**Background**

Market traders, greengrocers and canteen kitchens weigh loose goods over a counter where there is no room for a bench scale and often no power. They need a mechanical hanging dial scale with a removable pan, read by buyer and seller at the same time. The maker is a metalware firm with general forming, machining, casting, moulding, joining, finishing and printing, and with regular suppliers of springs, electronics, forgings, extrusions and catalogue hardware.

**Goals**

- Weigh 0 to 10 kg by 50 g and 0 to 22 lb by 2 oz, readable from both sides at once.
- Keep neighbouring marks at least 1.5 mm apart, centre to centre.
- Read within one 50 g division after factory setting.
- Let the user reset zero by hand, by at least 0.5 kg each way.
- Provide a pan at least 250 mm across and 30 mm deep, with room at its centre for goods 200 mm tall.
- Let the pan lift off without tools, so that a bag can hang there.

**Constraints**

- Volume: 30,000 a year.
- Hangs freely from a rail or eye up to 18 mm in diameter.
- At most 350 mm wide, 800 mm high and 2.5 kg, pan included.
- Carries 15 kg without permanent set.
- Goods are dropped into the pan and lifted off at once; neither may damage the scale.
- Service life: 500,000 weighings.
- Used indoors and under market awnings, in damp, flour dust and splashes. These must stay off the dials. The pan touches food and is washed daily.
- No battery or mains supply.

## Design

## What 10 kg asks of a hanging scale

Ten kilograms pull with 98.1 N. The overload case is 147 N, plus about 9 N for the hanging parts. The 50 g division is 1/200 of the range, so friction and play matter more than strength in the mechanism. Outside it, the hook, bail and pan must carry the whole overload.

The case hangs on a hook and is never quite plumb. That rules out a pendulum balance. If its arm swings 90° for 10 kg, a case 1° out of plumb shifts the reading by about 110 g on average, two divisions. Its counterweight would also eat into the 2.5 kg. Springs don't care about a small tilt.

## Two springs, because a shaft is in the way

Reading from both sides suggests one shaft through the case with a pointer at each end. That shaft occupies the middle, where a single spring would like to be.

A single 15.6 mm spring beside the 7.5 mm shaft sits at least 11.6 mm off the load line. With guides 87 mm apart, each takes 98.1 × 11.6 / 87 = 13 N. At a friction of 0.15 that drags with 3.9 N, or 0.4 kg. Placed above the shaft, inside the round case, it has about 65 mm of height. Less 5 for the gear and 32 for the travel, that leaves 28 mm of unloaded length, which its two hooks fill.

So two springs stand 32 mm either side and pull on a crosshead. Their forces balance about the load line, and the guides only steady the bar.

## One turn for the full load

A rack on the draw bar turns an 18-tooth pinion of module 0.5. Its pitch circumference is π × 9 = 28.27 mm, which becomes the stroke for 10 kg. A division is 0.14 mm of travel.

Guide play of 0.3 mm a side lets the bar tilt by 0.6 in 87. At the rack pivot, 8 mm off centre, that is 0.055 mm, or 20 g. A 12-tooth pinion would shorten the stroke to 18.85 mm and turn the same play into 29 g, over half a division.

Each spring has 1.6 mm wire, a 14 mm mean diameter and 14 working coils. Its rate is 81,500 × 1.6⁴ / (8 × 14³ × 14) = 1.74 N/mm. Two give 98.3 N over the stroke. With the pan's weight each carries 53 N, and the wire sees 8 × 53 × 14 / (π × 1.6³) = 460 MPa in shear, about 540 with the curvature allowed for. The lower hook governs: 16 × 53 × 14 / (π × 1.6³) = 920 MPa in bending, about 1,030 with curvature and tension.

Wire that is 1% too thick makes a spring 4% too stiff, so the span must be adjustable. A forked calibrator grips each spring two coils below its top hook. Half a turn along the coils changes 14 working coils by half a coil, 3.5%. Springs outside that band are sorted out and the rest paired.

A light spring swings the rack into the pinion and takes out backlash. A post 0.4 mm behind the rack keeps it from jumping a tooth.

The rear pointer turns anticlockwise to its reader. A reversing gear would add play, so the rear dial is simply numbered the other way. Both dials share one blank. The kilogram marks are 2.2 mm apart at their tightest, at 69.5 mm radius.

## Setting zero under load

The springs hang from a yoke on an M6 screw, and a brass knob on top is the screw's nut. One turn moves everything 1 mm, or 0.35 kg. The travel is 5.5 mm each way. The 1 mm pitch has a lead angle of 3.4°, so the thread locks itself, and the hanging weight holds the knob on its seat.

## A backbone inside a thin shell

The knob presses on a saddle, which stands on two spacers on the frame's top flange. The loop's legs pass through all three and are nutted underneath. The 1 mm drum therefore carries only the covers and trim rings.

The frame is 2 mm steel. Its plate holds the rear bearing and the posts, and its foot guides the bar. A bridge holds the front bearing.

The bar's shoulders meet the foot after 32 mm, at 113% of the stroke, with the rack still in mesh. Past that the springs take no more. A rubber buffer meets the foot from below, 1.5 mm above zero, when a load is snatched off.

## Hook, bail and pan

The load hook is 5 mm S355 wire with a 10 mm offset: 154 × 10 / 12.3 = 125 MPa, about 160 with curvature and tension. Its upright tip ends 25 mm above the bail's seat, so a small hop of the pan doesn't free the bail, and it still lifts off by hand.

The bail spans 310 mm. If the pan gave its feet no sideways hold, its middle would see 77 × 155 / 12.3 = 970 MPa, the pan's own weight included, or about 1,190 inside its bend. Annealed stainless would bend, so it is spring-hard 301. The 4 mm S-hook is too. It also carries the scale itself: 169 × 14 / 6.3 = 375 MPa, before curvature.

The pan is 0.8 mm stainless 304 with a rolled rim. Two ears, screwed to its wall and welded to the bail, carry it.

## Making 30,000 a year

- **Flat and bent steel:** frame, bridge and calibrators come from progressive dies, with one sheet thickness as inside radius and drawn collars for threads. The bearing holes are reamed afterwards.
- **Drawn parts:** saddle, trim rings and pan are drawn first and pierced after, so the holes stay true.
- **Drum:** a strip is pierced flat, rolled and welded, with the seam at the saddle.
- **Wire:** hooks, loop and bail are CNC bent.
- **Turned brass:** knob and pinion. The pinion's shaft is thinner than its root circle, so the hob can run out.
- **Covers:** moulded in clear polycarbonate, with the gate on a central pip that a black disc surrounds.
- **Dials:** aluminium, with ticks coined 0.2 mm deep, then painted and inked.

Standard screws, nuts, washers, spacers, the long stop nut and the nylon guide sleeve are bought.

## From the back forwards

1. Screw the frame into the drum. Add spacers, saddle and loop, then the rear dial.
2. Feed in the draw bar and fit its sleeve and guide post.
3. Fit the yoke with its calibrators, the zero screw and the knob.
4. Add rack, rack spring and guard post. Hook in the weighing springs from the front.
5. Fit pinion, with its flats upright, and bridge. Then add buffer, bracket and hook.
6. Fit the rear pointer and set the span by it through the open front.
7. Fit front dial and pointer, covers, discs and rings. Hang the finished pan and add the S-hook.

## Verdict against the brief

- **Range, divisions, both sides:** met, with 200 and 176 marks on each dial.
- **Mark spacing:** met, 2.2 mm against 1.5.
- **Within 50 g:** missed at 15 °C off the setting temperature, otherwise to be tested. Nominal span is 359.3° before adjustment, and guide play shifts the reading by up to 20 g either way. The pound scale counts 10 kg as 22 lb, which is another 21 g low at full load. Spring steel softens by about 0.03% per °C, so 15 °C shifts 10 kg by 45 g, too much with the play. The springs need a constant-modulus alloy, or the buyer must name a temperature range.
- **Zero by 0.5 kg:** met. It takes out 1.9 kg of extra pan, and brings the pointer back to zero with the pan off.
- **Pan and headroom:** met. 298 mm across (250 asked), 37 mm deep inside (30), about 260 mm under the load hook at the centre (200).
- **Pan off, bag on:** met; the bail lifts over the 25 mm tip by hand, and leaves a bowl 15 mm wide.
- **Rail of 18 mm:** met; the S-hook is 24 mm wide inside.
- **Size and mass:** met, at 318 mm wide, 704 mm high (736 with the bar on its lower stop) and 2.2 kg, within 350, 800 and 2.5. The plates, gate, shroud and any damper still to come have 0.3 kg between them.
- **15 kg without set:** to be tested. The pan's wall at the ears is the weak place, at an estimated 210 MPa. That is the yield of annealed 304, so it relies on hardening from the draw. The plate named below must come first, and the bail's 1,190 MPa be set against its wire's yield.
- **Goods dropped or snatched:** missed for a full load let fall, which can dent the pan at the ears. A stainless plate must stiffen the wall at each ear, sized for 15 kg and for the blow when the bar's shoulders strike the foot; it adds weight and a seam to wash. Even a full load let go at the pan's floor reaches that stop with 98.1 × 32 − 3.48 × 32² / 2 = 1,360 N·mm left, so load hook, bail and S-hook must be worked out for the blow too. The buffer's protection of the teeth is to be tested. A full load snatched off is a miss too: the springs store 98.3 × 28.3 / 2 = 1,390 N·mm, enough to lift the 9 N of hanging parts by about 150 mm, so the bail can clear the 25 mm tip and the pan can fall. A sprung gate, opened by thumb, must close the load hook; buffer and S-hook then feel the pan's jerk and must be worked out for it.
- **500,000 weighings:** to be worked out for the spring hooks' 1,030 MPa, then tested on springs and teeth.
- **Dust and splashes:** the dial faces are covered. The bar's opening below has no seal, since a seal would add friction; a shroud clear of the bar must be added, then tested.
- **Food and washing:** to be tested. Pan, ears, bail and their screws are stainless, but welding lowers the bail wire's resistance to rust, and the 0.2 mm gap in each ear can hold dirt. The welds must be pickled and the gap closed.
- **No power:** met.
- **Volume:** the processes suit it; not costed.

Further weak spots stay open. There is no damper, so the pointer swings for an estimated 13 s with 5 kg unless a hand steadies the pan; it needs a damper, or the buyer's word that this will do. The pinion can be dropped in with its flats turned, so a jig must hold it. Tool room is tight at the ear nuts and bridge screws, and must be checked against the tools.

A square cut edge on the trim rings I don't accept: it can cut a hand wiping the case, so the outer corners are brushed to a 0.2 mm round before painting, one more operation on 60,000 rings a year.

The model below still has the open hook, the unstiffened pan, the unshrouded bar opening, and plain steel springs with no temperature range agreed. All four hold up its release.

design.py (build123d, millimetres) builds the pieces and their assembly, and ends with product, the parts list, where each made piece names the folder of its shop programs. Its other words: bodies: what moves as one, the first standing still; joins: how the copies of a body hold; joints: a tree, each at 0 in the pose drawn; holds_by: the pair that keeps a setting, or hand, or load; lifts_off: kept on by its weight, or free to be pulled out; stops: copies that meet at the end of a range; couples: gears, screws, belts and cables; followers: pushed along until they touch; springs: their two ends; order: each copy with the way it comes from, and how far; show: about six seconds of the product at work; stands: false if it is held, hung or bolted down; mounted: what a wall, door or bench holds; comes_out: pulls right out; slack: loose by nature, but captive; carries: the load of its use; yearly: how many are made in a year; spec: the ratings, loads, sizes and flows of such a product. Part 1 of 2:

FILE: design.py
"""Hanging spring dial scale, 10 kg / 22 lb, read from both sides."""
from math import asin, atan2, cos, degrees, pi, radians, sin, sqrt, tan

from build123d import *


# Heights are measured from the pointers' axis, depths from the middle of the case.
AXIS_Z = 470  # above the pan's underside
BASE = (Align.CENTER, Align.CENTER, Align.MIN)
TOP = (Align.CENTER, Align.CENTER, Align.MAX)
RATED = 98.1  # newtons: 10 kg
SHEET = 1.5  # saddle, bracket, calibrators and ears; every bent strip has one thickness as its inside radius
PLAY = 0.3  # a side, in the guides and at the pinion's shoulders
M3, M4, M5, M6 = 3, 4, 5, 6
M3_CLEAR, M4_CLEAR, M5_CLEAR, M6_CLEAR = 3.2, 4.3, 5.3, 6.4
LOCK_NUTS = {M3: (5.5, 4), M4: (7, 5), M5: (8, 6.2)}  # nylon-insert nuts: across flats, height

# Case
DRUM_R, DRUM_T = 107.5, 1
DRUM_W = 54
DRUM_IN = DRUM_R - DRUM_T
DRUM_HOLE, DRUM_SLOT = 13.5, (27, 17)  # for the stop nut, and for hook bracket and buffer
RING_T, RING_GAP, WINDOW_R = 0.6, 0.2, 102
RING_R = DRUM_R + RING_GAP + RING_T
RING_BEAD, RING_LIP = 3.2, 28  # the bead's radius, the lip's angle
RING_EDGE, RING_ROUND = 18.5, 0.2  # where the skirt ends; the cut edges' outer corners are brushed round
# Each ring comes off for service: three ST2.2 screws, in line with the saddle's bosses and the hook bracket
RING_SCREW_ANGLES, RING_SCREW_Y, RING_HOLE, RING_PILOT = (-14, 14, 180), 23, 2.8, 1.7
COVER_T, COVER_FLANGE, COVER_R, COVER_FLAT_R, COVER_WALL_R = 1.5, 1.2, 107.4, 97.5, 101.5
COVER_H, COVER_SPIGOT = 6.5, 2
DISC_D, DISC_T, PIP_D = 66, 0.5, 3

# Dial and pointer
DIAL_R, DIAL_T, DIAL_Y, DIAL_HOLE = 105, 0.8, 20.3, 8
DIAL_SCREW_X = 32
TICK_W, TICK_DEPTH = (0.6, 0.9), 0.2  # fine and bold; coined and inked, not just printed
# Scales: ticks, the radius they start from, inward or outward, and the length of every n-th
KILOGRAMS = (200, 73, -1, {20: 7.5, 10: 6, 2: 4.5, 1: 3.5})  # by 50 g
POUNDS = (176, 74.5, 1, {8: 7.5, 2: 6, 1: 4})  # by 2 oz; 22 lb make the full turn
POINTER_T, POINTER_Y, POINTER_L, BLADE_L, BLADE_W = 0.4, 25, 84, 65, (6.5, 4.5)
FIN_ROOT, FIN_H = 6, 3.6  # the tip is folded edge-on, not twisted
HUB_W, TAIL_W, TAIL_L = 12, 20, 29  # with this tail the blades' weight shifts the reading by under 5 g

# Rack and pinion
MODULE, TEETH, PRESSURE_ANGLE, BACKLASH = 0.5, 18, 20, 0.04
PITCH_R, TOOTH_PITCH = MODULE * TEETH / 2, pi * MODULE
STROKE = 2 * pi * PITCH_R  # one turn of the pointers: 10 kg
GEAR_Y = (-8, 4)
SHAFT_D, BEARING_D, JOURNAL_D, SHAFT_END = 7.5, 6, 5.92, 29.5
FLATS, FLATS_PLAY = 3, 0.04  # on both M4 ends, in line: they drive the pointers, and make both read alike
RACK_T, RACK_BACK, RACK_PIVOT, RACK_EYE_R = 2, 11, (8, -31), 5.5
RACK_GAPS = range(-7, 25)  # tooth gaps below and above the pinion, at zero
RACK_TOP = (RACK_GAPS[-1] + 0.7) * TOOTH_PITCH
PIN_D, PIN_HEAD, PIN_SLOT = 5, (8, 2.4), (1, 1)  # posts and rack screw
POST_THREAD, RACK_EYE = 3.5, PIN_D + 0.2
GUARD_GAP = 0.4  # the rack can lift out of mesh by less than half the teeth's working depth
GUARD_X = RACK_BACK + GUARD_GAP + PIN_D / 2

# Draw bar
BAR_W, BAR_T, BAR_END = 17, 2, -129.5
CROSSHEAD = (39, -24, -38)  # half width, top, bottom
OVER_ZERO, OVERLOAD = 1.5, 32  # travel until the buffer meets the frame's foot from below, and the shoulders from above
SHOULDER_W, RELIEF_R = 30, 1
GUIDE_X, ARM_W, SLEEVE_L = -13, 12, 15  # a slotted arm runs on a post beside the pinion, between its head and a sleeve
BUFFER, BUFFER_GRIP = (23, 12, 15), 0.2  # rubber, tight on the bar
BUFFER_STROKE = 6  # it gives this much when 10 kg come off at once, and spares the teeth
RACK_Y = -BAR_T / 2 - 0.1

# Frame and bridge
FRAME_T, COLLAR_H = 2, 1.3  # drawn collars carry the M3 threads
FRAME_Y = BAR_T / 2 + PLAY + SLEEVE_L
FRAME_TOP, FRAME_HALF, FRAME_BOTTOM, FRAME_FOOT, FRAME_FRONT = 97, 40, -87.5, 24, -10  # both flanges stand clear of the drum
TAB_ANGLE, TAB_W = 28, 14  # the drum is screwed to two tabs, either side of the foot
TAB_R, TAB_ANGLES = sqrt(DRUM_IN**2 - (TAB_W / 2) ** 2), (180 - TAB_ANGLE, 180 + TAB_ANGLE)
RIB, RIB_H = (44, 8), DIAL_Y - FRAME_Y - FRAME_T  # the rear dial lies on two ribs
BRIDGE_W, BRIDGE_LEG, BRIDGE_SCREW_X, BRIDGE_END = 22, 44, 53, 60
FRAME_THREADS = [(-BRIDGE_SCREW_X, 0), (BRIDGE_SCREW_X, 0), (GUARD_X, 0), (GUIDE_X, 0)]

# Hanger and zero setting
LOOP_D, LOOP_X, LOOP_SHOULDER, LOOP_SLOPE, LOOP_BEND = 7.5, 26.5, 143.5, 45, 13
LOOP_THREAD, SPACER_D, SPACER_L = 21, 10, 10  # each leg is nutted under the frame, through a spacer
LOOP_HOLE = 5.8  # in saddle and frame, ISO 273 coarse: the bent legs' spacing scatters by 0.6
LOOP_FOOT = FRAME_TOP + SPACER_L + SHEET
LOOP_PEAK = LOOP_SHOULDER + LOOP_X * tan(radians(LOOP_SLOPE))
SADDLE_L = 84
SADDLE_W, SADDLE_CORNER = 35, 9
KNOB_Z, KNOB_BOSS_D, LEG_BOSS_D, BOSS_SLOPE = 112, 18, 12, 40
KNOB_D, KNOB_HUB_D, KNOB_HUB_H, KNOB_RIM_H, KNOB_CONE, KNOB_TOP_D = 25, 15.5, 5, 5.5, 1.5, 10
KNURLS, KNURL_DEPTH = 28, 0.4
ZERO_TOP, ZERO_PITCH = 127, 1
ZERO_L, STOP_NUT_L = 55, 30  # a long nut clamps the yoke on the screw's head and stops under the saddle
YOKE_Z, YOKE_T, YOKE_W, YOKE_END, TONGUE_W = ZERO_TOP - ZERO_L, 3, 22, 6.5, 8
ZERO_TRAVEL = KNOB_Z - SHEET - STOP_NUT_L - YOKE_T - YOKE_Z  # each way: 1.9 kg
S_D, S_R, S_H, S_TAIL = 4, 14, 73, 25
S_TURN = 57

# Springs and calibrators
SPRING_X, SPRING_WIRE, SPRING_D = 32, 1.6, 15.6
WORKING_COILS, IDLE_COILS = 14, 2  # below and above the calibrator's seat; 14 give 1.74 N/mm each, 98.3 N over the stroke
SPRING_HOLE, SPRING_HOLE_Z, SPRING_DROP = 4, -30, 7
TARE_STRETCH = 2.5  # by the 0.9 kg of pan, bail, hook and bar
SPRING_LOW = SPRING_HOLE_Z + (SPRING_HOLE - SPRING_WIRE) / 2
SPRING_L = YOKE_Z - SPRING_DROP - SPRING_LOW
FORK_W, FORK_GAP, FORK_BACK, FORK_TONGUE = 24, 17, 11, 6
JAW_H, JAW_TIP, JAW_BARB = 1.8, 3.6, 0.5
PINCH = 1.2  # the jaws squeeze one idle coil by this much, with 25 N: the spring can't turn in them by itself
PULL_WIRE, PULL_D, PULL_COILS, PULL_STRETCH = 0.4, 5.2, 20, 4  # rack spring
PULL_X, PULL_Z, PULL_HOLE = (-14, 7.5), -19, 2

# Hook, bail and pan
BRACKET_SCREW_Z, BRACKET_JOG, BRACKET_END = -120.5, -130, -148
BRACKET_TOP = FRAME_BOTTOM - OVER_ZERO - BUFFER[2]
BRACKET_DEPTH, BRACKET_LIPS = 17.5, 13
HOOK_D, HOOK_KNEE, HOOK_BELLY, HOOK_CENTRE = 5, -167, -185, -197
HOOK_R, HOOK_TIP = 10, 18  # the bowl, and its upright tip, which ends 25 above the bail's seat
HOOK_HEAD, HOOK_WASHER = (7.5, 2.5), (10, 1)  # upset over a washer, on which the hook swivels inside the bracket
BAIL_D, BAIL_X, BAIL_KINK_X, BAIL_BEND, BAIL_R = 5, 155, 18, 10, 114
BAIL_KINK, BAIL_SLOPE = 28, 8  # degrees
BAIL_SEAT = HOOK_CENTRE - HOOK_R + HOOK_D / 2
PAN_R, PAN_H, PAN_T, PAN_FLOOR_R = 149, 38, 0.8, 126.5
PAN_BEAD, PAN_CURL = 3.5, 300  # the rolled rim: across, degrees
PAN_WALL, PAN_CORNER, PAN_RIM = 21, 20, 3  # the wall's angle, and its radii below and above
EAR_TOP, EAR_H = PAN_H - PAN_BEAD, 20
EAR_NECK, EAR_GAP, EAR_FOOT, EAR_SCREW_Y = 40, 0.2, 16.5, 9.5
EAR_SCREW_Z = EAR_TOP - EAR_H / 2 + 1


def rounded(corners):
    """A face from corners given as (x, y, radius)."""
    with BuildSketch() as polygon:
        Polygon(*[c[:2] for c in corners], align=None)
        for x, y, radius in corners:
            if radius:
                fillet(polygon.vertices().sort_by_distance((x, y, 0))[0], radius)
    face = polygon.face()
    return face if face.normal_at().Z > 0 else -face


def mirrored(half):
    """The whole of an outline whose right half is given."""
    return half + [(-x, *rest) for x, *rest in reversed(half) if x]


def strip(points, t=SHEET):
    """The section of a bent strip about its middle line."""
    with BuildSketch() as section:
        with BuildLine():
            FilletPolyline(*points, radius=1.5 * t)
        trace(line_width=t)
    return section.sketch


def wire(path, d, chamfered=True):
    with BuildPart() as rod:
        with BuildSketch(Plane(path @ 0, z_dir=path % 0)):
            Circle(d / 2)
        sweep(path=path)
        if chamfered:
            chamfer(rod.faces().filter_by(GeomType.PLANE).edges(), d / 10)
    return rod.part


def radial(angle, r, depth=0):
    """A place on the case's rim, so many degrees from the top: z points outward."""
    return Rot(0, 0, angle) * Pos(0, r, depth) * Rot(-90, 0, 0)


def make_drum():
    with BuildPart() as drum:
        Cylinder(DRUM_R, DRUM_W)
        Hole(DRUM_IN)
        for angle, z, d in drum_holes():
            with Locations(radial(angle, DRUM_IN, z)):
                Cylinder(d / 2, 4 * DRUM_T, mode=Mode.SUBTRACT)
        with Locations((0, -DRUM_IN)):
            Box(DRUM_SLOT[0], 4 * DRUM_T, DRUM_SLOT[1], mode=Mode.SUBTRACT)
    return drum.part


def drum_holes():
    """Angle from the top, depth, diameter."""
    leg = degrees(asin(LOOP_X / DRUM_R))
    return [(0, 0, DRUM_HOLE), *[(angle, 0, SPACER_D + 1.5) for angle in (-leg, leg)], *[(angle, 0, M3_CLEAR) for angle in TAB_ANGLES],
            *[(angle, z, RING_PILOT) for angle in RING_SCREW_ANGLES for z in (-RING_SCREW_Y, RING_SCREW_Y)]]


def ring_side(lift, edge=RING_EDGE, window=WINDOW_R):
    """The ring's inside (lift 0) or outside (lift RING_T): skirt, bead, and the lip that bears on the cover."""
    slope, skirt = tan(radians(RING_LIP)), RING_R - RING_T + lift
    lip = (DRUM_W / 2 + COVER_FLANGE) + lift / cos(radians(RING_LIP))
    return [(skirt, edge, 0), (skirt, lip + (skirt - WINDOW_R) * slope, RING_BEAD - RING_T + lift), (window, lip + (window - WINDOW_R) * slope, 0)]


RING_SEATS = [radial(angle, RING_R, RING_SCREW_Y) for angle in RING_SCREW_ANGLES]


def make_trim_ring():
    with BuildPart() as ring:
        with BuildSketch(Plane.XZ):
            add(rounded(ring_side(0) + [(x, y, radius or RING_ROUND) for x, y, radius in ring_side(RING_T)[::-1]]))
        revolve()
        with Locations(RING_SEATS):
            Cylinder(RING_HOLE / 2, 4 * RING_T, mode=Mode.SUBTRACT)
    return ring.part


def make_cover():
    inner, spigot = COVER_H - COVER_T, DRUM_IN - 0.3
    with BuildPart() as cover:
        with BuildSketch(Plane.XZ):
            add(rounded([
                (0, COVER_H + DISC_T, 0), (PIP_D / 2, COVER_H + DISC_T, 0), (PIP_D / 2, COVER_H, 0.4),  # the gate's pip
                (COVER_FLAT_R + 1.5, COVER_H, 3), (COVER_WALL_R, COVER_FLANGE, 0.5), (COVER_R - 0.6, COVER_FLANGE, 0),
                (COVER_R, 0.5, 0), (COVER_R, 0, 0), (spigot, 0, 0.3), (spigot - 0.1, -COVER_SPIGOT, 0),
                (spigot - 1.1, -COVER_SPIGOT, 0), (spigot - 1.2, 0, 0.4), (COVER_WALL_R - 1, 0, 1.5),
                (COVER_FLAT_R + 0.7, inner, 1.5), (0, inner, 0)]))
        revolve()
    return cover.part


def make_centre_disc():
    with BuildPart() as disc:
        Cylinder(DISC_D / 2, DISC_T, align=BASE)
        Hole(PIP_D / 2 + 0.4)
    return disc.part


def ticks(count, start, way, lengths):
    """Angle, inner and outer radius, and width."""
    for k in range(count):
        every = next(n for n in lengths if k % n == 0)
        yield 90 + k * 360 / count, *sorted((start, start + way * lengths[every])), TICK_W[every > 2]


def make_dial():
    """The ticks suit both faces. The rear pointer turns the other way to its reader, so the rear dial is numbered anticlockwise."""
    with BuildPart() as dial:
        Cylinder(DIAL_R, DIAL_T, align=BASE)
        Hole(DIAL_HOLE / 2)
        with GridLocations(2 * DIAL_SCREW_X, 0, 2, 1):
            Hole(M3_CLEAR / 2)
        marks = [Rot(0, 0, angle) * Pos((r0 + r1) / 2, 0, DIAL_T) * Face.make_rect(r1 - r0, width)
                 for scale_ in (KILOGRAMS, POUNDS) for angle, r0, r1, width in ticks(*scale_)]
        extrude(marks, amount=-TICK_DEPTH, mode=Mode.SUBTRACT)
    return dial.part


def make_pointer():
    t, (root, tip) = POINTER_T, BLADE_W
    fold, relief = -1.5 * t, BLADE_L - FIN_ROOT - 1
    with BuildSketch() as eye:
        Circle(M4 / 2 + 0.05)
        Rectangle(FLATS, 2 * M4, mode=Mode.INTERSECT)
    with BuildPart() as pointer:
        with BuildSketch():
            tail = [(root / 2, HUB_W, 5), (HUB_W / 2, 0, 5), (TAIL_W / 2, -TAIL_L, 4)]
            head = [(-tip / 2, relief, 0), (-tip / 2 - 0.5, BLADE_L, 1.5), (fold, BLADE_L, 0), (fold, relief, 0), (tip / 2, relief, 1.5)]
            add(rounded(mirrored(tail) + head))
            add(eye.sketch, mode=Mode.SUBTRACT)
        extrude(amount=t)
        with BuildSketch(Plane.XZ.offset(-BLADE_L)):
            add(strip([(fold - t, t / 2), (0, t / 2), (0, FIN_H)], t))
        extrude(amount=FIN_ROOT)
        with BuildSketch(Plane.YZ):
            add(rounded([(BLADE_L, 2.5 * t, 0), (POINTER_L, 3 * t, 0.4), (POINTER_L, FIN_H - t, 0.4), (BLADE_L, FIN_H, 0)]))
        extrude(amount=t / 2, both=True)
    return pointer.part


TAB_SEATS = [Rot(90, 0, 0) * radial(angle, TAB_R) for angle in TAB_ANGLES]


def make_frame():
    t, mid, plate = FRAME_T, FRAME_Y + FRAME_T / 2, Plane.XZ.offset(-FRAME_Y)
    flanges = [(0, FRAME_TOP, FRAME_HALF), (180, -FRAME_BOTTOM, FRAME_FOOT), *[(angle, TAB_R, TAB_W / 2) for angle in TAB_ANGLES]]
    leg = [(*tuple(Vector(side * TAB_W / 2, back - TAB_R).rotate(Axis.Z, TAB_ANGLE))[:2], radius)
           for side, back, radius in ((-1, 16, 3), (-1, 2 * t, 0), (1, 2 * t, 0), (1, 16, 6))]
    with BuildPart() as frame:
        with BuildSketch(plate):
            add(rounded(mirrored([(FRAME_FOOT, FRAME_BOTTOM + 2 * t, 0), (FRAME_FOOT, FRAME_BOTTOM + 5 * t, 3), *leg, (BRIDGE_END, -BRIDGE_W / 2, 5),
                                  (BRIDGE_END, BRIDGE_W / 2, 5), (FRAME_HALF, 50, 10), (FRAME_HALF, FRAME_TOP - 2 * t, 0)])))
        extrude(amount=-t)
        for angle, reach, half in flanges:
            with BuildSketch(Plane(Rot(0, angle, 0) * Plane.YZ.location)):
                add(strip([(mid, reach - 3 * t), (mid, reach - t / 2), (FRAME_FRONT, reach - t / 2)], t))
            extrude(amount=half, both=True)
        fillet(frame.edges().group_by(Axis.Y)[0].group_by(SortBy.LENGTH)[0], 3)
        with Locations(TAB_SEATS):
            Cylinder((M3 + t) / 2, t + COLLAR_H, align=TOP)
            Cylinder(M3 / 2, t + COLLAR_H, align=TOP, mode=Mode.SUBTRACT)
        for depth, mode in (t, Mode.ADD), (0, Mode.SUBTRACT):
            with BuildSketch(plate.offset(-depth)):
                with GridLocations(2 * DIAL_SCREW_X, 0, 2, 1):
                    SlotOverall(RIB[0] + 2 * RIB_H, RIB[1] + 2 * RIB_H, rotation=90)
            extrude(amount=-RIB_H, taper=45, mode=mode)
        with BuildSketch(plate):
            with Locations(FRAME_THREADS):
                Circle((M3 + t) / 2)
        extrude(amount=-t - COLLAR_H)
        with BuildSketch(plate):
            Circle(BEARING_D / 2)
            with Locations(FRAME_THREADS):
                Circle(M3 / 2)
            with GridLocations(2 * DIAL_SCREW_X, 0, 2, 1):
                Circle(M3_CLEAR / 2)
            with Locations((0, YOKE_Z - ZERO_TRAVEL)):  # keeps the yoke from turning, and stops it below
                Rectangle(TONGUE_W + 2 * PLAY, YOKE_T + 2 * ZERO_TRAVEL + 1.5, align=(Align.CENTER, Align.MIN))
        extrude(amount=-t - RIB_H, mode=Mode.SUBTRACT)
        with BuildSketch(Plane.XY.offset(FRAME_TOP)):
            Circle(DRUM_HOLE / 2 - 0.5)
            with GridLocations(2 * LOOP_X, 0, 2, 1):
                Circle(LOOP_HOLE / 2)
        extrude(amount=-t, mode=Mode.SUBTRACT)
        with BuildSketch(Plane.XY.offset(FRAME_BOTTOM)):
            RectangleRounded(BAR_W + 2 * PLAY, BAR_T + 2 * PLAY, 0.4)
        extrude(amount=t, mode=Mode.SUBTRACT)
    return frame.part


def make_bridge():
    foot, top = FRAME_Y - FRAME_T / 2, -DIAL_Y + FRAME_T / 2
    with BuildPart() as bridge:
        with BuildSketch():
            add(strip(mirrored([(BRIDGE_END, foot), (BRIDGE_LEG, foot), (BRIDGE_LEG, top)]), FRAME_T))
        extrude(amount=BRIDGE_W / 2, both=True)
        fillet([e for e in bridge.edges().filter_by(Axis.Y) if abs(e.center().X) > BRIDGE_SCREW_X], 4)
        with BuildSketch(Plane.XZ.offset(DIAL_Y)):
            with GridLocations(2 * DIAL_SCREW_X, 0, 2, 1):
                Circle((M3 + FRAME_T) / 2)
        extrude(amount=-FRAME_T - COLLAR_H)
        with BuildSketch(Plane.XZ):
            Circle(BEARING_D / 2)
            with GridLocations(2 * DIAL_SCREW_X, 0, 2, 1):
                Circle(M3 / 2)
            with GridLocations(2 * BRIDGE_SCREW_X, 0, 2, 1):
                Circle(M3_CLEAR / 2)
        extrude(amount=DIAL_Y, both=True, mode=Mode.SUBTRACT)
    return bridge.part


def make_draw_bar():
    half, top, bottom = CROSSHEAD
    shoulder, left, right, neck = FRAME_BOTTOM + FRAME_T + OVERLOAD, GUIDE_X - ARM_W / 2, GUIDE_X + ARM_W / 2, PULL_X[0] + 3.5
    low, high = -OVER_ZERO - BUFFER_STROKE - 1, OVERLOAD + 1  # the ends of the guide slot
    outline = mirrored([(half, top, 4), (half, bottom, 4), (SHOULDER_W / 2, bottom - 8, 6), (SHOULDER_W / 2, shoulder, 1),
                        (BAR_W / 2, shoulder, 0), (BAR_W / 2, BAR_END, 3)])
    outline += [(left, top, 2), (left, high + ARM_W / 2, 5), (right, high + ARM_W / 2, 5), (right, low - 2, 3), (neck, low - 6, 3), (neck, top, 2)]
    with BuildPart() as bar:
        with BuildSketch(Plane.XZ):
            add(rounded(outline))
            with Locations((0, shoulder)), GridLocations(BAR_W + 2 * RELIEF_R, 0, 2, 1):
                Circle(RELIEF_R, mode=Mode.SUBTRACT)
            with Locations((GUIDE_X, (low + high) / 2)):
                SlotCenterToCenter(high - low, PIN_D + 2 * PLAY, rotation=90, mode=Mode.SUBTRACT)
            for at, d in [((-SPRING_X, SPRING_HOLE_Z), SPRING_HOLE), ((SPRING_X, SPRING_HOLE_Z), SPRING_HOLE),
                          ((PULL_X[0], PULL_Z), PULL_HOLE), ((0, BRACKET_SCREW_Z), M5_CLEAR)]:
                with Locations(at):
                    Circle(d / 2, mode=Mode.SUBTRACT)
        extrude(amount=BAR_T / 2, both=True)
        with Locations(Plane.XZ.offset(BAR_T / 2)), Locations(RACK_PIVOT):
            Cylinder((M3 + BAR_T) / 2, BAR_T + COLLAR_H, align=TOP)
            Hole(M3 / 2)
    return bar.part


def make_buffer():
    with BuildPart() as buffer:
        with BuildSketch():
            RectangleRounded(*BUFFER[:2], 2)
            RectangleRounded(BAR_W - BUFFER_GRIP, BAR_T - BUFFER_GRIP, 0.3, mode=Mode.SUBTRACT)
        extrude(amount=BUFFER[2])
    return buffer.part

def make_rack(toothed=True):
    tip, root, slope = PITCH_R - MODULE, PITCH_R + 1.25 * MODULE, tan(radians(PRESSURE_ANGLE))
    gap = TOOTH_PITCH / 4 + BACKLASH / 2
    with BuildPart() as rack:
        with BuildSketch():
            add(rounded([(tip, RACK_PIVOT[1], 0), (RACK_BACK, RACK_PIVOT[1], 0), (RACK_BACK, RACK_TOP, 2), (tip, RACK_TOP, 0)]))
            with Locations(RACK_PIVOT):
                Circle(RACK_EYE_R)
                Circle(RACK_EYE / 2, mode=Mode.SUBTRACT)
            with Locations((PULL_X[1], PULL_Z)):
                Circle(PULL_HOLE / 2, mode=Mode.SUBTRACT)
            if toothed:
                flank = [(x, gap + (PITCH_R - x) * slope) for x in (tip, root)]
                with Locations([(0, k * TOOTH_PITCH) for k in RACK_GAPS]):
                    Polygon(*[(x, -y) for x, y in flank], *reversed(flank), align=None, mode=Mode.SUBTRACT)
        extrude(amount=RACK_T)
    return rack.part

def shaft_steps():
    """Diameter, from, to."""
    return [(M4, -SHAFT_END, SHAFT_END), (JOURNAL_D, -POINTER_Y, POINTER_Y), (SHAFT_D, -DIAL_Y + FRAME_T + PLAY, FRAME_Y - PLAY)]


def make_pinion():
    base, tip, root = PITCH_R * cos(radians(PRESSURE_ANGLE)), PITCH_R + MODULE, PITCH_R - 1.25 * MODULE

    def roll(r):
        slope = sqrt((r / base) ** 2 - 1)
        return slope - atan2(slope, 1)

    half = (TOOTH_PITCH - 2 * BACKLASH) / 4 / PITCH_R + roll(PITCH_R)
    flank = [Vector(r, 0).rotate(Axis.Z, degrees(roll(r) - half)) for r in (base, (base + PITCH_R) / 2, PITCH_R, (PITCH_R + tip) / 2, tip)]
    foot = Vector(root - 0.1, 0).rotate(Axis.Z, -degrees(half))
    with BuildSketch() as tooth:
        with BuildLine():
            Line(foot, flank[0])
            Spline(*flank)
            mirror(about=Plane.XZ)
            Line(flank[-1], (flank[-1].X, -flank[-1].Y))
            Line(foot, (foot.X, -foot.Y))
        make_face()
    with BuildPart() as pinion:
        for d, start, end in shaft_steps():
            with Locations((0, 0, start)):
                Cylinder(d / 2, end - start, align=BASE)
        ends = pinion.edges().filter_by(GeomType.CIRCLE).sort_by(Axis.Z)
        chamfer([ends[0], ends[-1]], 0.4)
        for z, align in (POINTER_Y, BASE), (-POINTER_Y, TOP):
            with Locations((0, 0, z)), GridLocations(FLATS - FLATS_PLAY + M4, 0, 2, 1):
                Box(M4, M4, SHAFT_END - POINTER_Y, align=align, mode=Mode.SUBTRACT)
        with BuildSketch(Plane.XY.offset(GEAR_Y[0])):
            Circle(root)
            with PolarLocations(0, TEETH):
                add(tooth.sketch)
        extrude(amount=GEAR_Y[1] - GEAR_Y[0])
    return pinion.part


def shouldered_screw(length):
    with BuildPart() as screw:
        Cylinder(PIN_D / 2, length, align=BASE)
        Cylinder(M3 / 2, POST_THREAD, align=TOP)
        with Locations((0, 0, length)):
            Cylinder(PIN_HEAD[0] / 2, PIN_HEAD[1], align=BASE)
        fillet(screw.edges().sort_by(Axis.Z)[-1], 0.5)
        chamfer(screw.edges().sort_by(Axis.Z)[0], 0.3)
        with Locations((0, 0, length + PIN_HEAD[1])):
            Box(PIN_HEAD[0], *PIN_SLOT, align=TOP, mode=Mode.SUBTRACT)
    return screw.part


RACK_SCREW_L = RACK_T + PLAY
GUARD_L = FRAME_Y - GEAR_Y[0]
GUIDE_L = FRAME_Y + BAR_T / 2 + PLAY


def make_guard_post():
    return shouldered_screw(GUARD_L)


def make_guide_post():
    return shouldered_screw(GUIDE_L)


def make_rack_screw():
    return shouldered_screw(RACK_SCREW_L)


def make_yoke():
    arm = [(8, YOKE_W / 2, 10), (SPRING_X + YOKE_END, YOKE_END, 3)]
    tongue = [(TONGUE_W / 2, FRAME_Y + FRAME_T + 1, 1.5), (TONGUE_W / 2, YOKE_W / 2, 1.5)]
    with BuildPart() as yoke:
        with BuildSketch():
            add(rounded(mirrored(tongue + arm + [(x, -y, r) for x, y, r in reversed(arm)])))
            Circle(M6_CLEAR / 2, mode=Mode.SUBTRACT)
            with GridLocations(2 * SPRING_X, 0, 2, 1):
                Circle(M3_CLEAR / 2, mode=Mode.SUBTRACT)
        extrude(amount=YOKE_T)
    return yoke.part


def coil(wire_d, outside, length, hooked):
    """A pull spring as fitted, hooks included; a hooked end is open where the plate that it hangs on passes."""
    with BuildPart() as spring:
        Cylinder(outside / 2, length, align=BASE)
        Hole(outside / 2 - wire_d)
        with Locations([(0, 0, z) for z in hooked]):
            Box(BAR_T + 2 * PLAY, outside, 2.8 * outside, mode=Mode.SUBTRACT)
    return spring.part


def make_weighing_spring():
    """Hooked in the crosshead below; above, its coils pass through the calibrator's jaws and the hook is idle."""
    jaws = Pos(0, 0, SPRING_L + SPRING_DROP) * Rot(0, 0, -90) * make_calibrator()
    return coil(SPRING_WIRE, SPRING_D, SPRING_L, [0]) - jaws


PULL_FROM = Vector(PULL_X[0] + (PULL_HOLE - PULL_WIRE) / 2, 0, PULL_Z)
PULL_TO = Vector(PULL_X[1] - (PULL_HOLE - PULL_WIRE) / 2, RACK_Y - RACK_T / 2, PULL_Z)


def make_rack_spring():
    length = (PULL_TO - PULL_FROM).length
    return coil(PULL_WIRE, PULL_D, length, [0, length])


def make_calibrator():
    """A fork, screwed under the yoke at the bench; its spring is pushed into the jaws from the front. Slackened and turned,
    it runs along the coils like a lock nut: half a turn each way sets the span by 3.5%."""
    t, relief, coil_d = SHEET, 2.5 * SHEET, SPRING_D - SPRING_WIRE
    pitch = (SPRING_L - 2 * coil_d) / (WORKING_COILS + IDLE_COILS)
    outer, inner, root, barb = FORK_W / 2, FORK_GAP / 2, SPRING_D / 2 + 0.2, SPRING_D / 2 - SPRING_WIRE - 0.6

    def jaw(face, way):
        """From its back round the wedge-shaped tip to the root of the face that bears on the wire."""
        return [(JAW_TIP + 1, face - way * JAW_H, 0.5), (JAW_TIP, face - way * JAW_H / 2, 0.5), (barb, face + way * JAW_BARB, 0.5),
                (barb + 0.8, face, 0.5), (root, face, 0.5)]

    with BuildPart() as calibrator:
        with BuildSketch():
            add(rounded(mirrored([(outer, FORK_BACK, 4), (outer, 1.5 * t, 0), (inner, 1.5 * t, 0), (inner, relief, 1), (FORK_TONGUE, relief, 1),
                                  (FORK_TONGUE, -FORK_TONGUE, 4)])))
        extrude(amount=-t)
        Cylinder((M3 + t) / 2, t + COLLAR_H, align=TOP)
        Hole(M3 / 2)
        for side in 1, -1:
            seat = -SPRING_DROP - coil_d - (IDLE_COILS + side / 4) * pitch - SPRING_WIRE / 2
            upper = seat + pitch + SPRING_WIRE - PINCH
            leg = [(outer, -2 * t, 0), (outer, seat - JAW_H, 1.5), *jaw(seat, 1), *jaw(upper, -1)[::-1], (inner, upper + JAW_H, 0.8), (inner, -2 * t, 0)]
            with BuildSketch(Plane.XZ):
                add(rounded([(side * x, z, radius) for x, z, radius in leg]))
            extrude(amount=t / 2, both=True)
            with BuildSketch(Plane.YZ.offset(side * inner)):
                add(strip([(relief, -t / 2), (0, -t / 2), (0, -relief)]))
            extrude(amount=side * (outer - inner))
    return calibrator.part


def saddle_form(lift):
    """All that lies under the saddle's underside (lift 0) or under its top (lift SHEET)."""
    widen, depth = (lift - SHEET) * tan(radians(BOSS_SLOPE / 2)), 10
    with BuildPart() as form:
        Cylinder(DRUM_R + lift, 2 * SADDLE_W, rotation=(90, 0, 0))
        for x, z, d in (0, KNOB_Z, KNOB_BOSS_D), (-LOOP_X, LOOP_FOOT, LEG_BOSS_D), (LOOP_X, LOOP_FOOT, LEG_BOSS_D):
            r = d / 2 + widen
            with BuildSketch(Plane((x, 0, z - SHEET + lift), x_dir=(0, 1, 0), z_dir=(1, 0, 0))):
                add(rounded([(0, 0, 0), (r, 0, 1 + lift), (r + depth / tan(radians(BOSS_SLOPE)), -depth, 0), (0, -depth, 0)]))
            revolve(axis=Axis((x, 0, 0), (0, 0, 1)))
        fillet(form.edges().filter_by(GeomType.BSPLINE), 2 * SHEET - lift)
    return form.part


def make_saddle():
    with BuildPart() as saddle:
        add(saddle_form(SHEET))
        add(saddle_form(0), mode=Mode.SUBTRACT)
        with BuildSketch():
            RectangleRounded(SADDLE_L, SADDLE_W, SADDLE_CORNER)
            Circle(M6_CLEAR / 2, mode=Mode.SUBTRACT)
            with GridLocations(2 * LOOP_X, 0, 2, 1):
                Circle(LOOP_HOLE / 2, mode=Mode.SUBTRACT)
        extrude(amount=KNOB_Z, mode=Mode.INTERSECT)
    return saddle.part


KNOB_H = KNOB_HUB_H + KNOB_RIM_H + KNOB_CONE
KNOB_PROFILE = [(KNOB_HUB_D / 2 - 0.5, 0), (KNOB_HUB_D / 2, 0.5), (KNOB_HUB_D / 2, KNOB_HUB_H), (KNOB_D / 2 - 0.8, KNOB_HUB_H),
                (KNOB_D / 2, KNOB_HUB_H + 0.8), (KNOB_D / 2, KNOB_H - KNOB_CONE - 0.8), (KNOB_D / 2 - 0.8, KNOB_H - KNOB_CONE),
                (KNOB_HUB_D / 2, KNOB_H - KNOB_CONE), (KNOB_TOP_D / 2, KNOB_H)]


def make_knob():
    with BuildPart() as knob:
        with BuildSketch(Plane.XZ):
            Polygon((M6 / 2, 0), *KNOB_PROFILE, (M6 / 2, KNOB_H), align=None)
        revolve()
        with BuildSketch():
            with PolarLocations(KNOB_D / 2 + 0.5, KNURLS):
                RegularPolygon(KNURL_DEPTH + 0.5, 4)
        extrude(amount=KNOB_H, mode=Mode.SUBTRACT)
    return knob.part


def loop_path():
    half = [(LOOP_X, LOOP_FOOT - LOOP_THREAD), (LOOP_X, LOOP_SHOULDER), (0, LOOP_PEAK)]
    with BuildLine() as path:
        FilletPolyline(*mirrored(half), radius=LOOP_BEND)
    return Plane.XZ * path.wire()


def make_loop():
    with BuildPart() as loop:
        add(wire(loop_path(), LOOP_D, chamfered=False))
        split(bisect_by=Plane.XY.offset(LOOP_FOOT))
        with Locations((-LOOP_X, 0, LOOP_FOOT), (LOOP_X, 0, LOOP_FOOT)):
            Cylinder(M5 / 2, LOOP_THREAD, align=TOP)
    return loop.part


def s_hook_path():
    centre = S_H / 2 - S_R
    lean = degrees(asin(S_R / centre))
    with BuildLine() as path:
        start = Vector(0, -centre) + Vector(-S_R, 0).rotate(Axis.Z, lean)
        tail = PolarLine(start + Vector(0, S_TAIL).rotate(Axis.Z, lean), S_TAIL, lean - 90)
        lower = JernArc(tail @ 1, tail % 1, S_R, 180)
        back = Line(lower @ 1, -(lower @ 1))
        upper = JernArc(back @ 1, back % 1, S_R, -180)
        PolarLine(upper @ 1, S_TAIL, lean - 90)
    return Plane.XZ * path.wire()


def make_s_hook():
    return wire(s_hook_path(), S_D)


def make_hook_bracket():
    """Its cheeks reach up through the drum, and turn out into lips that carry the buffer."""
    cheek, wall = (BAR_T + SHEET) / 2, (BRACKET_DEPTH - SHEET) / 2
    top, jog, floor = BRACKET_TOP - SHEET / 2, BRACKET_JOG - SHEET / 2, BRACKET_END + SHEET / 2
    with BuildPart() as bracket:
        with BuildSketch(Plane.YZ):
            add(strip(mirrored([(BRACKET_LIPS / 2, top), (cheek, top), (cheek, jog), (wall, jog), (wall, floor)])))
        extrude(amount=BAR_W / 2, both=True)
        fillet(bracket.edges().filter_by(Axis.Z).group_by(Axis.Z)[-1], 1.5)
        with Locations(Pos(0, 0, BRACKET_SCREW_Z) * Rot(90, 0, 0)):
            Cylinder(M5_CLEAR / 2, BRACKET_DEPTH, mode=Mode.SUBTRACT)
        with Locations((0, 0, floor)):
            Cylinder(HOOK_D / 2 + PLAY, SHEET, mode=Mode.SUBTRACT)
    return bracket.part


HOOK_SEAT = BRACKET_END + SHEET
HOOK_NECK = HOOK_SEAT + HOOK_WASHER[1]


def load_hook_path():
    """As bent, with the stub that becomes the head."""
    stub = HOOK_HEAD[1] * (HOOK_HEAD[0] / HOOK_D) ** 2
    with BuildLine() as path:
        FilletPolyline((0, HOOK_NECK + stub), (0, HOOK_KNEE), (HOOK_R, HOOK_BELLY), (HOOK_R, HOOK_CENTRE), radius=HOOK_R)
        bowl = CenterArc((0, HOOK_CENTRE), HOOK_R, 0, -180)
        PolarLine(bowl @ 1, HOOK_TIP, 90)
    return Plane.YZ * path.wire()


def make_load_hook():
    with BuildPart() as hook:
        add(wire(load_hook_path(), HOOK_D))
        split(bisect_by=Plane.XY.offset(HOOK_NECK), keep=Keep.BOTTOM)
        with Locations((0, 0, HOOK_NECK)):
            Cylinder(HOOK_HEAD[0] / 2, HOOK_HEAD[1], align=BASE)
        fillet(hook.edges().sort_by(Axis.Z)[-1], 0.8)
    return hook.part


def bail_path():
    """Heights from the pan's underside."""
    peak = AXIS_Z + BAIL_SEAT + BAIL_D / 2 + BAIL_BEND * (1 / cos(radians(BAIL_KINK)) - 1)
    kink = peak - BAIL_KINK_X * tan(radians(BAIL_KINK))
    shoulder = kink - (BAIL_X - BAIL_KINK_X) * tan(radians(BAIL_SLOPE))
    with BuildLine() as path:
        FilletPolyline(*mirrored([(BAIL_X, EAR_TOP - EAR_H), (BAIL_X, shoulder), (BAIL_KINK_X, kink), (0, peak)]),
                       radius=[BAIL_R, BAIL_BEND, BAIL_BEND, BAIL_BEND, BAIL_R])
    return Plane.XZ * path.wire()


def make_bail():
    return wire(bail_path(), BAIL_D)


def pan_side(lift, lip):
    """The pan's underside (lift 0) or its inside (lift PAN_T), from the axis to a lip that hangs so far below the bead's centre."""
    shift, slope = lift * tan(radians(45 - PAN_WALL / 2)), tan(radians(PAN_WALL))
    rim, edge = PAN_H - PAN_T, PAN_R - PAN_T + lift
    return [(0, lift, 0), (PAN_FLOOR_R - shift, lift, PAN_CORNER - lift), (PAN_FLOOR_R + rim * slope - shift, rim + lift, PAN_RIM + lift),
            (edge, rim + lift, PAN_BEAD / 2 - PAN_T + lift), (edge, PAN_H - PAN_BEAD / 2 - lip, 0)]


def ear_seat(side=1):
    """Where a screw of the right ear leaves the pan's wall: z points out of the pan."""
    r = PAN_FLOOR_R + EAR_SCREW_Z * tan(radians(PAN_WALL))
    return Rot(0, 0, side * degrees(asin(EAR_SCREW_Y / r))) * Pos(r, 0, EAR_SCREW_Z) * Rot(0, 90 + PAN_WALL, 0)


EAR_SEATS = [Rot(0, 0, turn) * ear_seat(side) for turn in (0, 180) for side in (1, -1)]


PAN_LIP = radians(PAN_CURL - 90) * (PAN_BEAD - PAN_T) / 2


def make_pan(rolled=True):
    with BuildPart() as pan:
        with BuildSketch(Plane.XZ):
            add(rounded(pan_side(0, PAN_LIP) + pan_side(PAN_T, PAN_LIP)[::-1]))
            if rolled:
                with Locations((PAN_R, PAN_H - PAN_BEAD / 2)):
                    Rectangle(PAN_BEAD, PAN_H, align=(Align.CENTER, Align.MAX), mode=Mode.SUBTRACT)
                with BuildLine():
                    CenterArc((PAN_R - PAN_BEAD / 2, PAN_H - PAN_BEAD / 2), (PAN_BEAD - PAN_T) / 2, 0, 90 - PAN_CURL)
                trace(line_width=PAN_T)
        revolve()
        with Locations(EAR_SEATS):
            Cylinder(M4_CLEAR / 2, 4 * PAN_T, mode=Mode.SUBTRACT)
    return pan.part


def make_pan_ear():
    """A strip wrapped round the bail's leg; its two feet lie on the pan's wall."""
    seat, web, bend = Plane(ear_seat()), (EAR_GAP + SHEET) / 2, 1.5 * SHEET
    wrap = (BAIL_D + 0.1 + SHEET) / 2
    neck = ((wrap + bend) * cos(radians(EAR_NECK)) - bend - web) / sin(radians(EAR_NECK))
    screw = seat.origin + seat.z_dir * SHEET / 2
    across = Vector(seat.z_dir.X, 0, seat.z_dir.Z).normalized()
    fold = Plane((screw.X, 0, screw.Z), x_dir=across, z_dir=across.cross(Vector(0, 1, 0)))
    lean = seat.z_dir.Y / seat.z_dir.dot(across)
    corner, toe = [((screw.Y - y) * lean, y) for y in (web, EAR_FOOT)]
    heel = (corner[0] + bend + 1, web)
    with BuildPart() as ear:
        with BuildSketch(Plane.XY.offset(EAR_TOP)):
            with BuildLine():
                sleeve = CenterArc((BAIL_X, 0), wrap, 0, 90 + EAR_NECK)
                throat = Line(sleeve @ 1, sleeve @ 1 + sleeve % 1 * neck)
                waist = JernArc(throat @ 1, throat % 1, bend, -EAR_NECK)
            trace(line_width=SHEET)
        extrude(amount=-EAR_H)
        with BuildSketch(fold):
            add(strip([heel, corner, toe]))
        extrude(amount=EAR_H / 2 - 1, both=True)
        with BuildSketch(Plane.XZ.offset(-web)):
            low, high = [fold.from_local_coords((heel[0], 0, z)) for z in (1 - EAR_H / 2, EAR_H / 2 - 1)]
            x = (waist @ 1).X
            add(rounded([(x, EAR_TOP - EAR_H, 0), (x, EAR_TOP, 0), (high.X, high.Z, 0), (low.X, low.Z, 0)]))
        extrude(amount=SHEET / 2, both=True)
        fillet(ear.edges().filter_by(lambda e: abs(e.length - SHEET) < 0.01).sort_by(Axis.Y)[-2:], 3)
        with Locations(ear_seat()):
            Cylinder(M4_CLEAR / 2, 4 * SHEET, mode=Mode.SUBTRACT)
        mirror(about=Plane.XZ)
    return ear.part


# Bought parts
def screw(d, length, head_d, head_h, drive):
    with BuildPart() as part:
        if drive == "spanner":
            with BuildSketch():
                RegularPolygon(head_d / 2, 6, major_radius=False)
            extrude(amount=head_h)
        else:
            Cylinder(head_d / 2, head_h, align=BASE)
            fillet(part.edges().sort_by(Axis.Z)[-1], 0.6 * head_h if drive == "cross" else 0.85 * head_h)
            with BuildSketch(Plane.XY.offset(head_h)):
                if drive == "cross":
                    Rectangle(d, d / 5)
                    Rectangle(d / 5, d)
                else:
                    RegularPolygon(0.31 * d, 6, major_radius=False)
            extrude(amount=-0.6 * head_h, mode=Mode.SUBTRACT)
        Cylinder(d / 2, length, align=TOP)
    return part.part


def nut(d, flats, height):
    with BuildPart() as part:
        with BuildSketch():
            RegularPolygon(flats / 2, 6, major_radius=False)
            Circle(d / 2, mode=Mode.SUBTRACT)
        extrude(amount=height)
    return part.part


def lock_nut(d):
    return nut(d, *LOCK_NUTS[d])


def washer(bore, outside, height):
    with BuildPart() as part:
        Cylinder(outside / 2, height, align=BASE)
        Hole(bore / 2)
    return part.part


HEAD = Pos(0, 0, AXIS_Z)
FRONT = HEAD * Rot(90, 0, 0)  # x right, y up, z toward the reader
FACES = [FRONT, FRONT * Rot(0, 180, 0)]
LOOP_SEAT = LOOP_PEAK - LOOP_BEND * (1 / cos(radians(LOOP_SLOPE)) - 1) - LOOP_D / 2
HANGERS = [HEAD * Pos(x, 0, YOKE_Z) for x in (-SPRING_X, SPRING_X)]
DIAL_SCREWS = [face * Pos(x, 0, DIAL_Y + DIAL_T) for face in FACES for x in (-DIAL_SCREW_X, DIAL_SCREW_X)]

if __name__ == "__main__":
    ring, cover, disc, dial, pointer = make_trim_ring(), make_cover(), make_centre_disc(), make_dial(), make_pointer()
    spring, calibrator, ear = make_weighing_spring(), make_calibrator(), make_pan_ear()
    assembly = Compound(children=[
        HEAD * make_frame(),  # Frame-1
        FRONT * make_drum(),  # Drum-1
        *[HEAD * seat * Pos(0, 0, DRUM_R - TAB_R) * screw(M3, 6, 5.7, 1.65, "socket") for seat in TAB_SEATS],  # Drum screw
        HEAD * make_saddle(),  # Saddle-1
        HEAD * make_loop(),  # Loop-1
        *[HEAD * Pos(x, 0, FRAME_TOP) * washer(M5_CLEAR, SPACER_D, SPACER_L) for x in (-LOOP_X, LOOP_X)],  # Spacer
        *[HEAD * Pos(x, 0, FRAME_TOP - FRAME_T) * Rot(180, 0, 0) * lock_nut(M5) for x in (-LOOP_X, LOOP_X)],  # Loop nut
        HEAD * Pos(0, 0, LOOP_SEAT - S_D / 2 + S_H / 2) * Rot(0, 0, S_TURN) * make_s_hook(),  # S-hook-1
        HEAD * Pos(0, 0, KNOB_Z) * make_knob(),  # Knob-1
        HEAD * Pos(0, 0, YOKE_Z) * make_yoke(),  # Yoke-1
        HEAD * Pos(0, 0, YOKE_Z) * Rot(180, 0, 0) * screw(M6, ZERO_L, 10, 4, "spanner"),  # Zero screw-1
        HEAD * Pos(0, 0, YOKE_Z + YOKE_T) * nut(M6, 10, STOP_NUT_L),  # Stop nut-1
        *[HEAD * Pos(x, 0, SPRING_LOW) * Rot(0, 0, 90) * spring for x in (-SPRING_X, SPRING_X)],  # Weighing spring
        *[place * calibrator for place in HANGERS],  # Calibrator
        *[place * Pos(0, 0, YOKE_T) * screw(M3, 6, 5.5, 2, "spanner") for place in HANGERS],  # Calibrator screw
        HEAD * make_draw_bar(),  # Draw bar-1
        HEAD * Pos(0, 0, BRACKET_TOP) * make_buffer(),  # Buffer-1
        FRONT * Pos(0, 0, -RACK_Y) * make_rack(),  # Rack-1
        FRONT * Pos(*RACK_PIVOT, BAR_T / 2) * make_rack_screw(),  # Rack screw-1
        HEAD * Plane(PULL_FROM, x_dir=(PULL_TO - PULL_FROM).cross(Vector(0, 0, 1)), z_dir=PULL_TO - PULL_FROM).location * make_rack_spring(),  # Rack spring-1
        FRONT * Pos(GUARD_X, 0, -FRAME_Y) * make_guard_post(),  # Guard post-1
        FRONT * Pos(GUIDE_X, 0, -FRAME_Y) * make_guide_post(),  # Guide post-1

        FRONT * Pos(GUIDE_X, 0, -FRAME_Y) * washer(M5_CLEAR, SPACER_D, SLEEVE_L),  # Guide sleeve-1
        HEAD * Rot(-90, 0, 0) * make_pinion(),  # Pinion-1
        HEAD * make_bridge(),  # Bridge-1
        *[FRONT * Pos(x, z, FRAME_T - FRAME_Y) * screw(M3, 5, 5.6, 2.4, "cross") for x, z in FRAME_THREADS[:2]],  # Bridge screw
        FACES[0] * Pos(0, 0, DIAL_Y) * dial,  # Dial-1
        FACES[1] * Pos(0, 0, DIAL_Y) * dial,  # Rear dial-1
        *[place * washer(M3_CLEAR, 9, 0.8) for place in DIAL_SCREWS],  # Dial washer
        *[place * Pos(0, 0, 0.8) * screw(M3, 6, 5.6, 2.4, "cross") for place in DIAL_SCREWS[:2]],  # Front dial screw
        *[place * Pos(0, 0, 0.8) * screw(M3, 10, 5.6, 2.4, "cross") for place in DIAL_SCREWS[2:]],  # Rear dial screw

        *[place * Pos(0, 0, -DIAL_T - FRAME_T) * Rot(180, 0, 0) * lock_nut(M3) for place in DIAL_SCREWS[2:]],  # Rear dial nut
        *[face * Pos(0, 0, POINTER_Y) * pointer for face in FACES],  # Pointer
        *[face * Pos(0, 0, POINTER_Y + POINTER_T) * washer(M4_CLEAR, 9, 0.8) for face in FACES],  # Pointer washer
        *[face * Pos(0, 0, POINTER_Y + POINTER_T + 0.8) * nut(M4, 7, 2) for face in FACES],  # Pointer nut
        *[face * Pos(0, 0, DRUM_W / 2) * cover for face in FACES],  # Cover
        *[face * Pos(0, 0, DRUM_W / 2 + COVER_H) * disc for face in FACES],  # Centre disc
        *[face * ring for face in FACES],  # Trim ring
        *[face * seat * screw(2.2, 4.5, 4.2, 1.8, "cross") for face in FACES for seat in RING_SEATS],  # Ring screw
        HEAD * make_hook_bracket(),  # Hook bracket-1
        FRONT * Pos(0, BRACKET_SCREW_Z, BAR_T / 2 + SHEET) * washer(M5_CLEAR, 15, 1),  # Bracket washer-1
        FRONT * Pos(0, BRACKET_SCREW_Z, BAR_T / 2 + SHEET + 1) * screw(M5, 14, 9.5, 3.7, "cross"),  # Bracket screw-1
        FACES[1] * Pos(0, BRACKET_SCREW_Z, BAR_T / 2 + SHEET) * lock_nut(M5),  # Bracket nut-1
        HEAD * make_load_hook(),  # Load hook-1
        HEAD * Pos(0, 0, HOOK_SEAT) * washer(M5_CLEAR, *HOOK_WASHER),  # Hook washer-1
        make_bail(),  # Bail-1
        *[Rot(0, 0, turn) * ear for turn in (0, 180)],  # Pan ear
        make_pan(),  # Pan-1
        *[seat * Pos(0, 0, -PAN_T - 0.05) * Rot(180, 0, 0) * screw(M4, 12, 7.6, 2.2, "socket") for seat in EAR_SEATS],  # Ear screw
        *[seat * Pos(0, 0, SHEET) * lock_nut(M4) for seat in EAR_SEATS],  # Ear nut
    ])


def made(folder, material, finish, **more):
    return {"folder": folder, "material": material, "finish": finish, **more}


def m3(male, start, end):
    return {"male": male, "d": M3, "pitch": 0.5, "from": start, "to": end}


def copies(*names, count=1):
    return [f"{name}-{k + 1}" for name in names for k in range(count)]


def put(names, way=None, travel=60):
    return {"put": [names] if isinstance(names, str) else names, **({"from": way, "travel": travel} if way else {})}


UP, DOWN, AHEAD, BACK = [0, 0, 1], [0, 0, -1], [0, -1, 0], [0, 1, 0]
STEEL, STAINLESS, GREEN = "steel DC01", "stainless steel 304", "#3f9a68 paint"
HARD_WIRE, HEADING_WIRE = "stainless spring steel 301", "cold-heading steel C10C"
POST_TIP = [m3(True, (0, 0, 0), (0, 0, -POST_THREAD))]
product = {
    "name": "Hanging spring dial scale, 10 kg / 22 lb",
    "yearly": 30000,
    "pieces": {
        "Frame": made("frame", STEEL, "zinc steel", threads=[m3(False, (x, FRAME_Y, z), (x, FRAME_Y + FRAME_T + COLLAR_H, z)) for x, z in FRAME_THREADS[2:]]),
        "Bridge": made("bridge", STEEL, "zinc steel"),
        "Drum": made("drum", STEEL, GREEN),
        "Trim ring": made("trim_ring", STEEL, GREEN),
        "Cover": made("cover", "PC", "clear"),
        "Centre disc": made("centre_disc", "PET", "black plastic"),
        "Dial": made("dial", "aluminium 5052-H32", "#e2e8f2 paint", inside="black paint"),
        "Rear dial": made("dial", "aluminium 5052-H32", "#e2e8f2 paint", inside="black paint"),  # printed with its numbers anticlockwise
        "Pointer": made("pointer", "aluminium 5052-H32", "#e0282e paint"),
        "Saddle": made("saddle", STEEL, "chrome"),
        "Loop": made("loop", "mild steel S235", "chrome"),
        "S-hook": made("s_hook", HARD_WIRE, "stainless steel"),
        "Knob": made("knob", "brass C360", "brass"),
        "Yoke": made("yoke", STEEL, "zinc steel"),
        "Weighing spring": made("weighing_spring", "spring steel", "blackened steel"),
        "Calibrator": made("calibrator", STEEL, "zinc steel"),
        "Draw bar": made("draw_bar", STEEL, "chrome", threads=[m3(False, *[(RACK_PIVOT[0], y, RACK_PIVOT[1]) for y in (-BAR_T / 2, BAR_T / 2 + COLLAR_H)])]),
        "Buffer": made("buffer", "rubber NR", "black rubber"),  # 50 Shore A, about 35 N/mm
        "Rack": made("rack", "mild steel S235", "zinc steel"),
        "Rack screw": made("rack_screw", HEADING_WIRE, "zinc steel", threads=POST_TIP),
        "Rack spring": made("rack_spring", STAINLESS, "stainless steel"),
        "Guard post": made("guard_post", HEADING_WIRE, "zinc steel", threads=POST_TIP),
        "Guide post": made("guide_post", HEADING_WIRE, "zinc steel", threads=POST_TIP),
        "Pinion": made("pinion", "brass C360", "brass"),
        "Hook bracket": made("hook_bracket", STEEL, "chrome"),
        "Load hook": made("load_hook", "structural steel S355", "chrome", set=True),
        "Bail": made("bail", HARD_WIRE, "stainless steel"),
        "Pan ear": made("pan_ear", STAINLESS, "stainless steel"),
        "Pan": made("pan", STAINLESS, "polished stainless steel"),
        "Spacer": {"bought": "aluminium round spacer M5 x 10, plain, outside 10", "material": "aluminium", "finish": "aluminium", "grams": 1.5},
        "Guide sleeve": {"bought": "round spacer M5 x 15, bore 5.3, outside 10, nylon", "material": "PA6", "finish": "white plastic", "grams": 1},
        "Drum screw": {"bought": "ISO7380 M3x6"},
        "Ring screw": {"bought": "TAPPING 2.2x4.5"},
        "Loop nut": {"bought": "ISO7040 M5"},
        "Zero screw": {"bought": f"ISO4017 M6x{ZERO_L}"},
        "Stop nut": {"bought": "coupling nut M6 x 30, 10 across flats, zinc steel", "material": "mild steel", "finish": "zinc steel", "grams": 15,
                     "threads": [{"male": False, "d": M6, "pitch": ZERO_PITCH, "from": [0, 0, 0], "to": [0, 0, STOP_NUT_L]}]},
        "Calibrator screw": {"bought": "ISO4017 M3x6"},
        "Bridge screw": {"bought": "ISO7045 M3x5"},
        "Front dial screw": {"bought": "ISO7045 M3x6"},
        "Rear dial screw": {"bought": "ISO7045 M3x10"},
        "Rear dial nut": {"bought": "ISO10511 M3"},
        "Dial washer": {"bought": "large or penny washer ISO7093 M3, 9 x 0.8, zinc steel", "material": "mild steel", "finish": "zinc steel", "grams": 0.35},
        "Pointer washer": {"bought": "ISO7089 M4"},
        "Pointer nut": {"bought": "ISO4035 M4"},
        "Bracket washer": {"bought": "large or penny washer ISO7093 M5, 15 x 1, zinc steel", "material": "mild steel", "finish": "zinc steel", "grams": 1.21},
        "Bracket screw": {"bought": "ISO7045 M5x14"},
        "Bracket nut": {"bought": "ISO7040 M5"},
        "Hook washer": {"bought": "ISO7089 M5"},
        "Ear screw": {"bought": "ISO7380 M4x12", "material": STAINLESS, "finish": "stainless steel"},
        "Ear nut": {"bought": "ISO10511 M4", "material": STAINLESS, "finish": "stainless steel"},
    },
    "bodies": {
        "case": ["Frame-1"],
        "knob": ["Knob-1"],
        "yoke": copies("Yoke", "Zero screw", "Stop nut") + copies("Calibrator", "Calibrator screw", count=2),
        "bar": copies("Draw bar", "Buffer", "Rack screw", "Hook bracket", "Bracket washer", "Bracket screw", "Bracket nut"),
        "rack": ["Rack-1"],
        "pointers": ["Pinion-1"] + copies("Pointer", "Pointer washer", "Pointer nut", count=2),
        "hook": copies("Load hook", "Hook washer"),
        "pan": copies("Bail", "Pan") + copies("Pan ear", count=2) + copies("Ear screw", "Ear nut", count=4),
    },
    # Thread locker holds every thread that has no lock nut, but for the knob's.
    "joins": [
        ["S-hook-1", "Loop-1", "linked"],  # the loop only hangs in the open hook, and swings on it
        ["Buffer-1", "Draw bar-1", "press"],
        ["Load hook-1", "Hook washer-1", "stake"],  # upset by a bar punch through the bracket's open sides
        *[[f"Centre disc-{k}", f"Cover-{k}", "glue"] for k in (1, 2)],  # self-adhesive film
        *[[f"Pan ear-{k}", "Bail-1", "weld"] for k in (1, 2)],  # TIG, round the leg's end
    ],
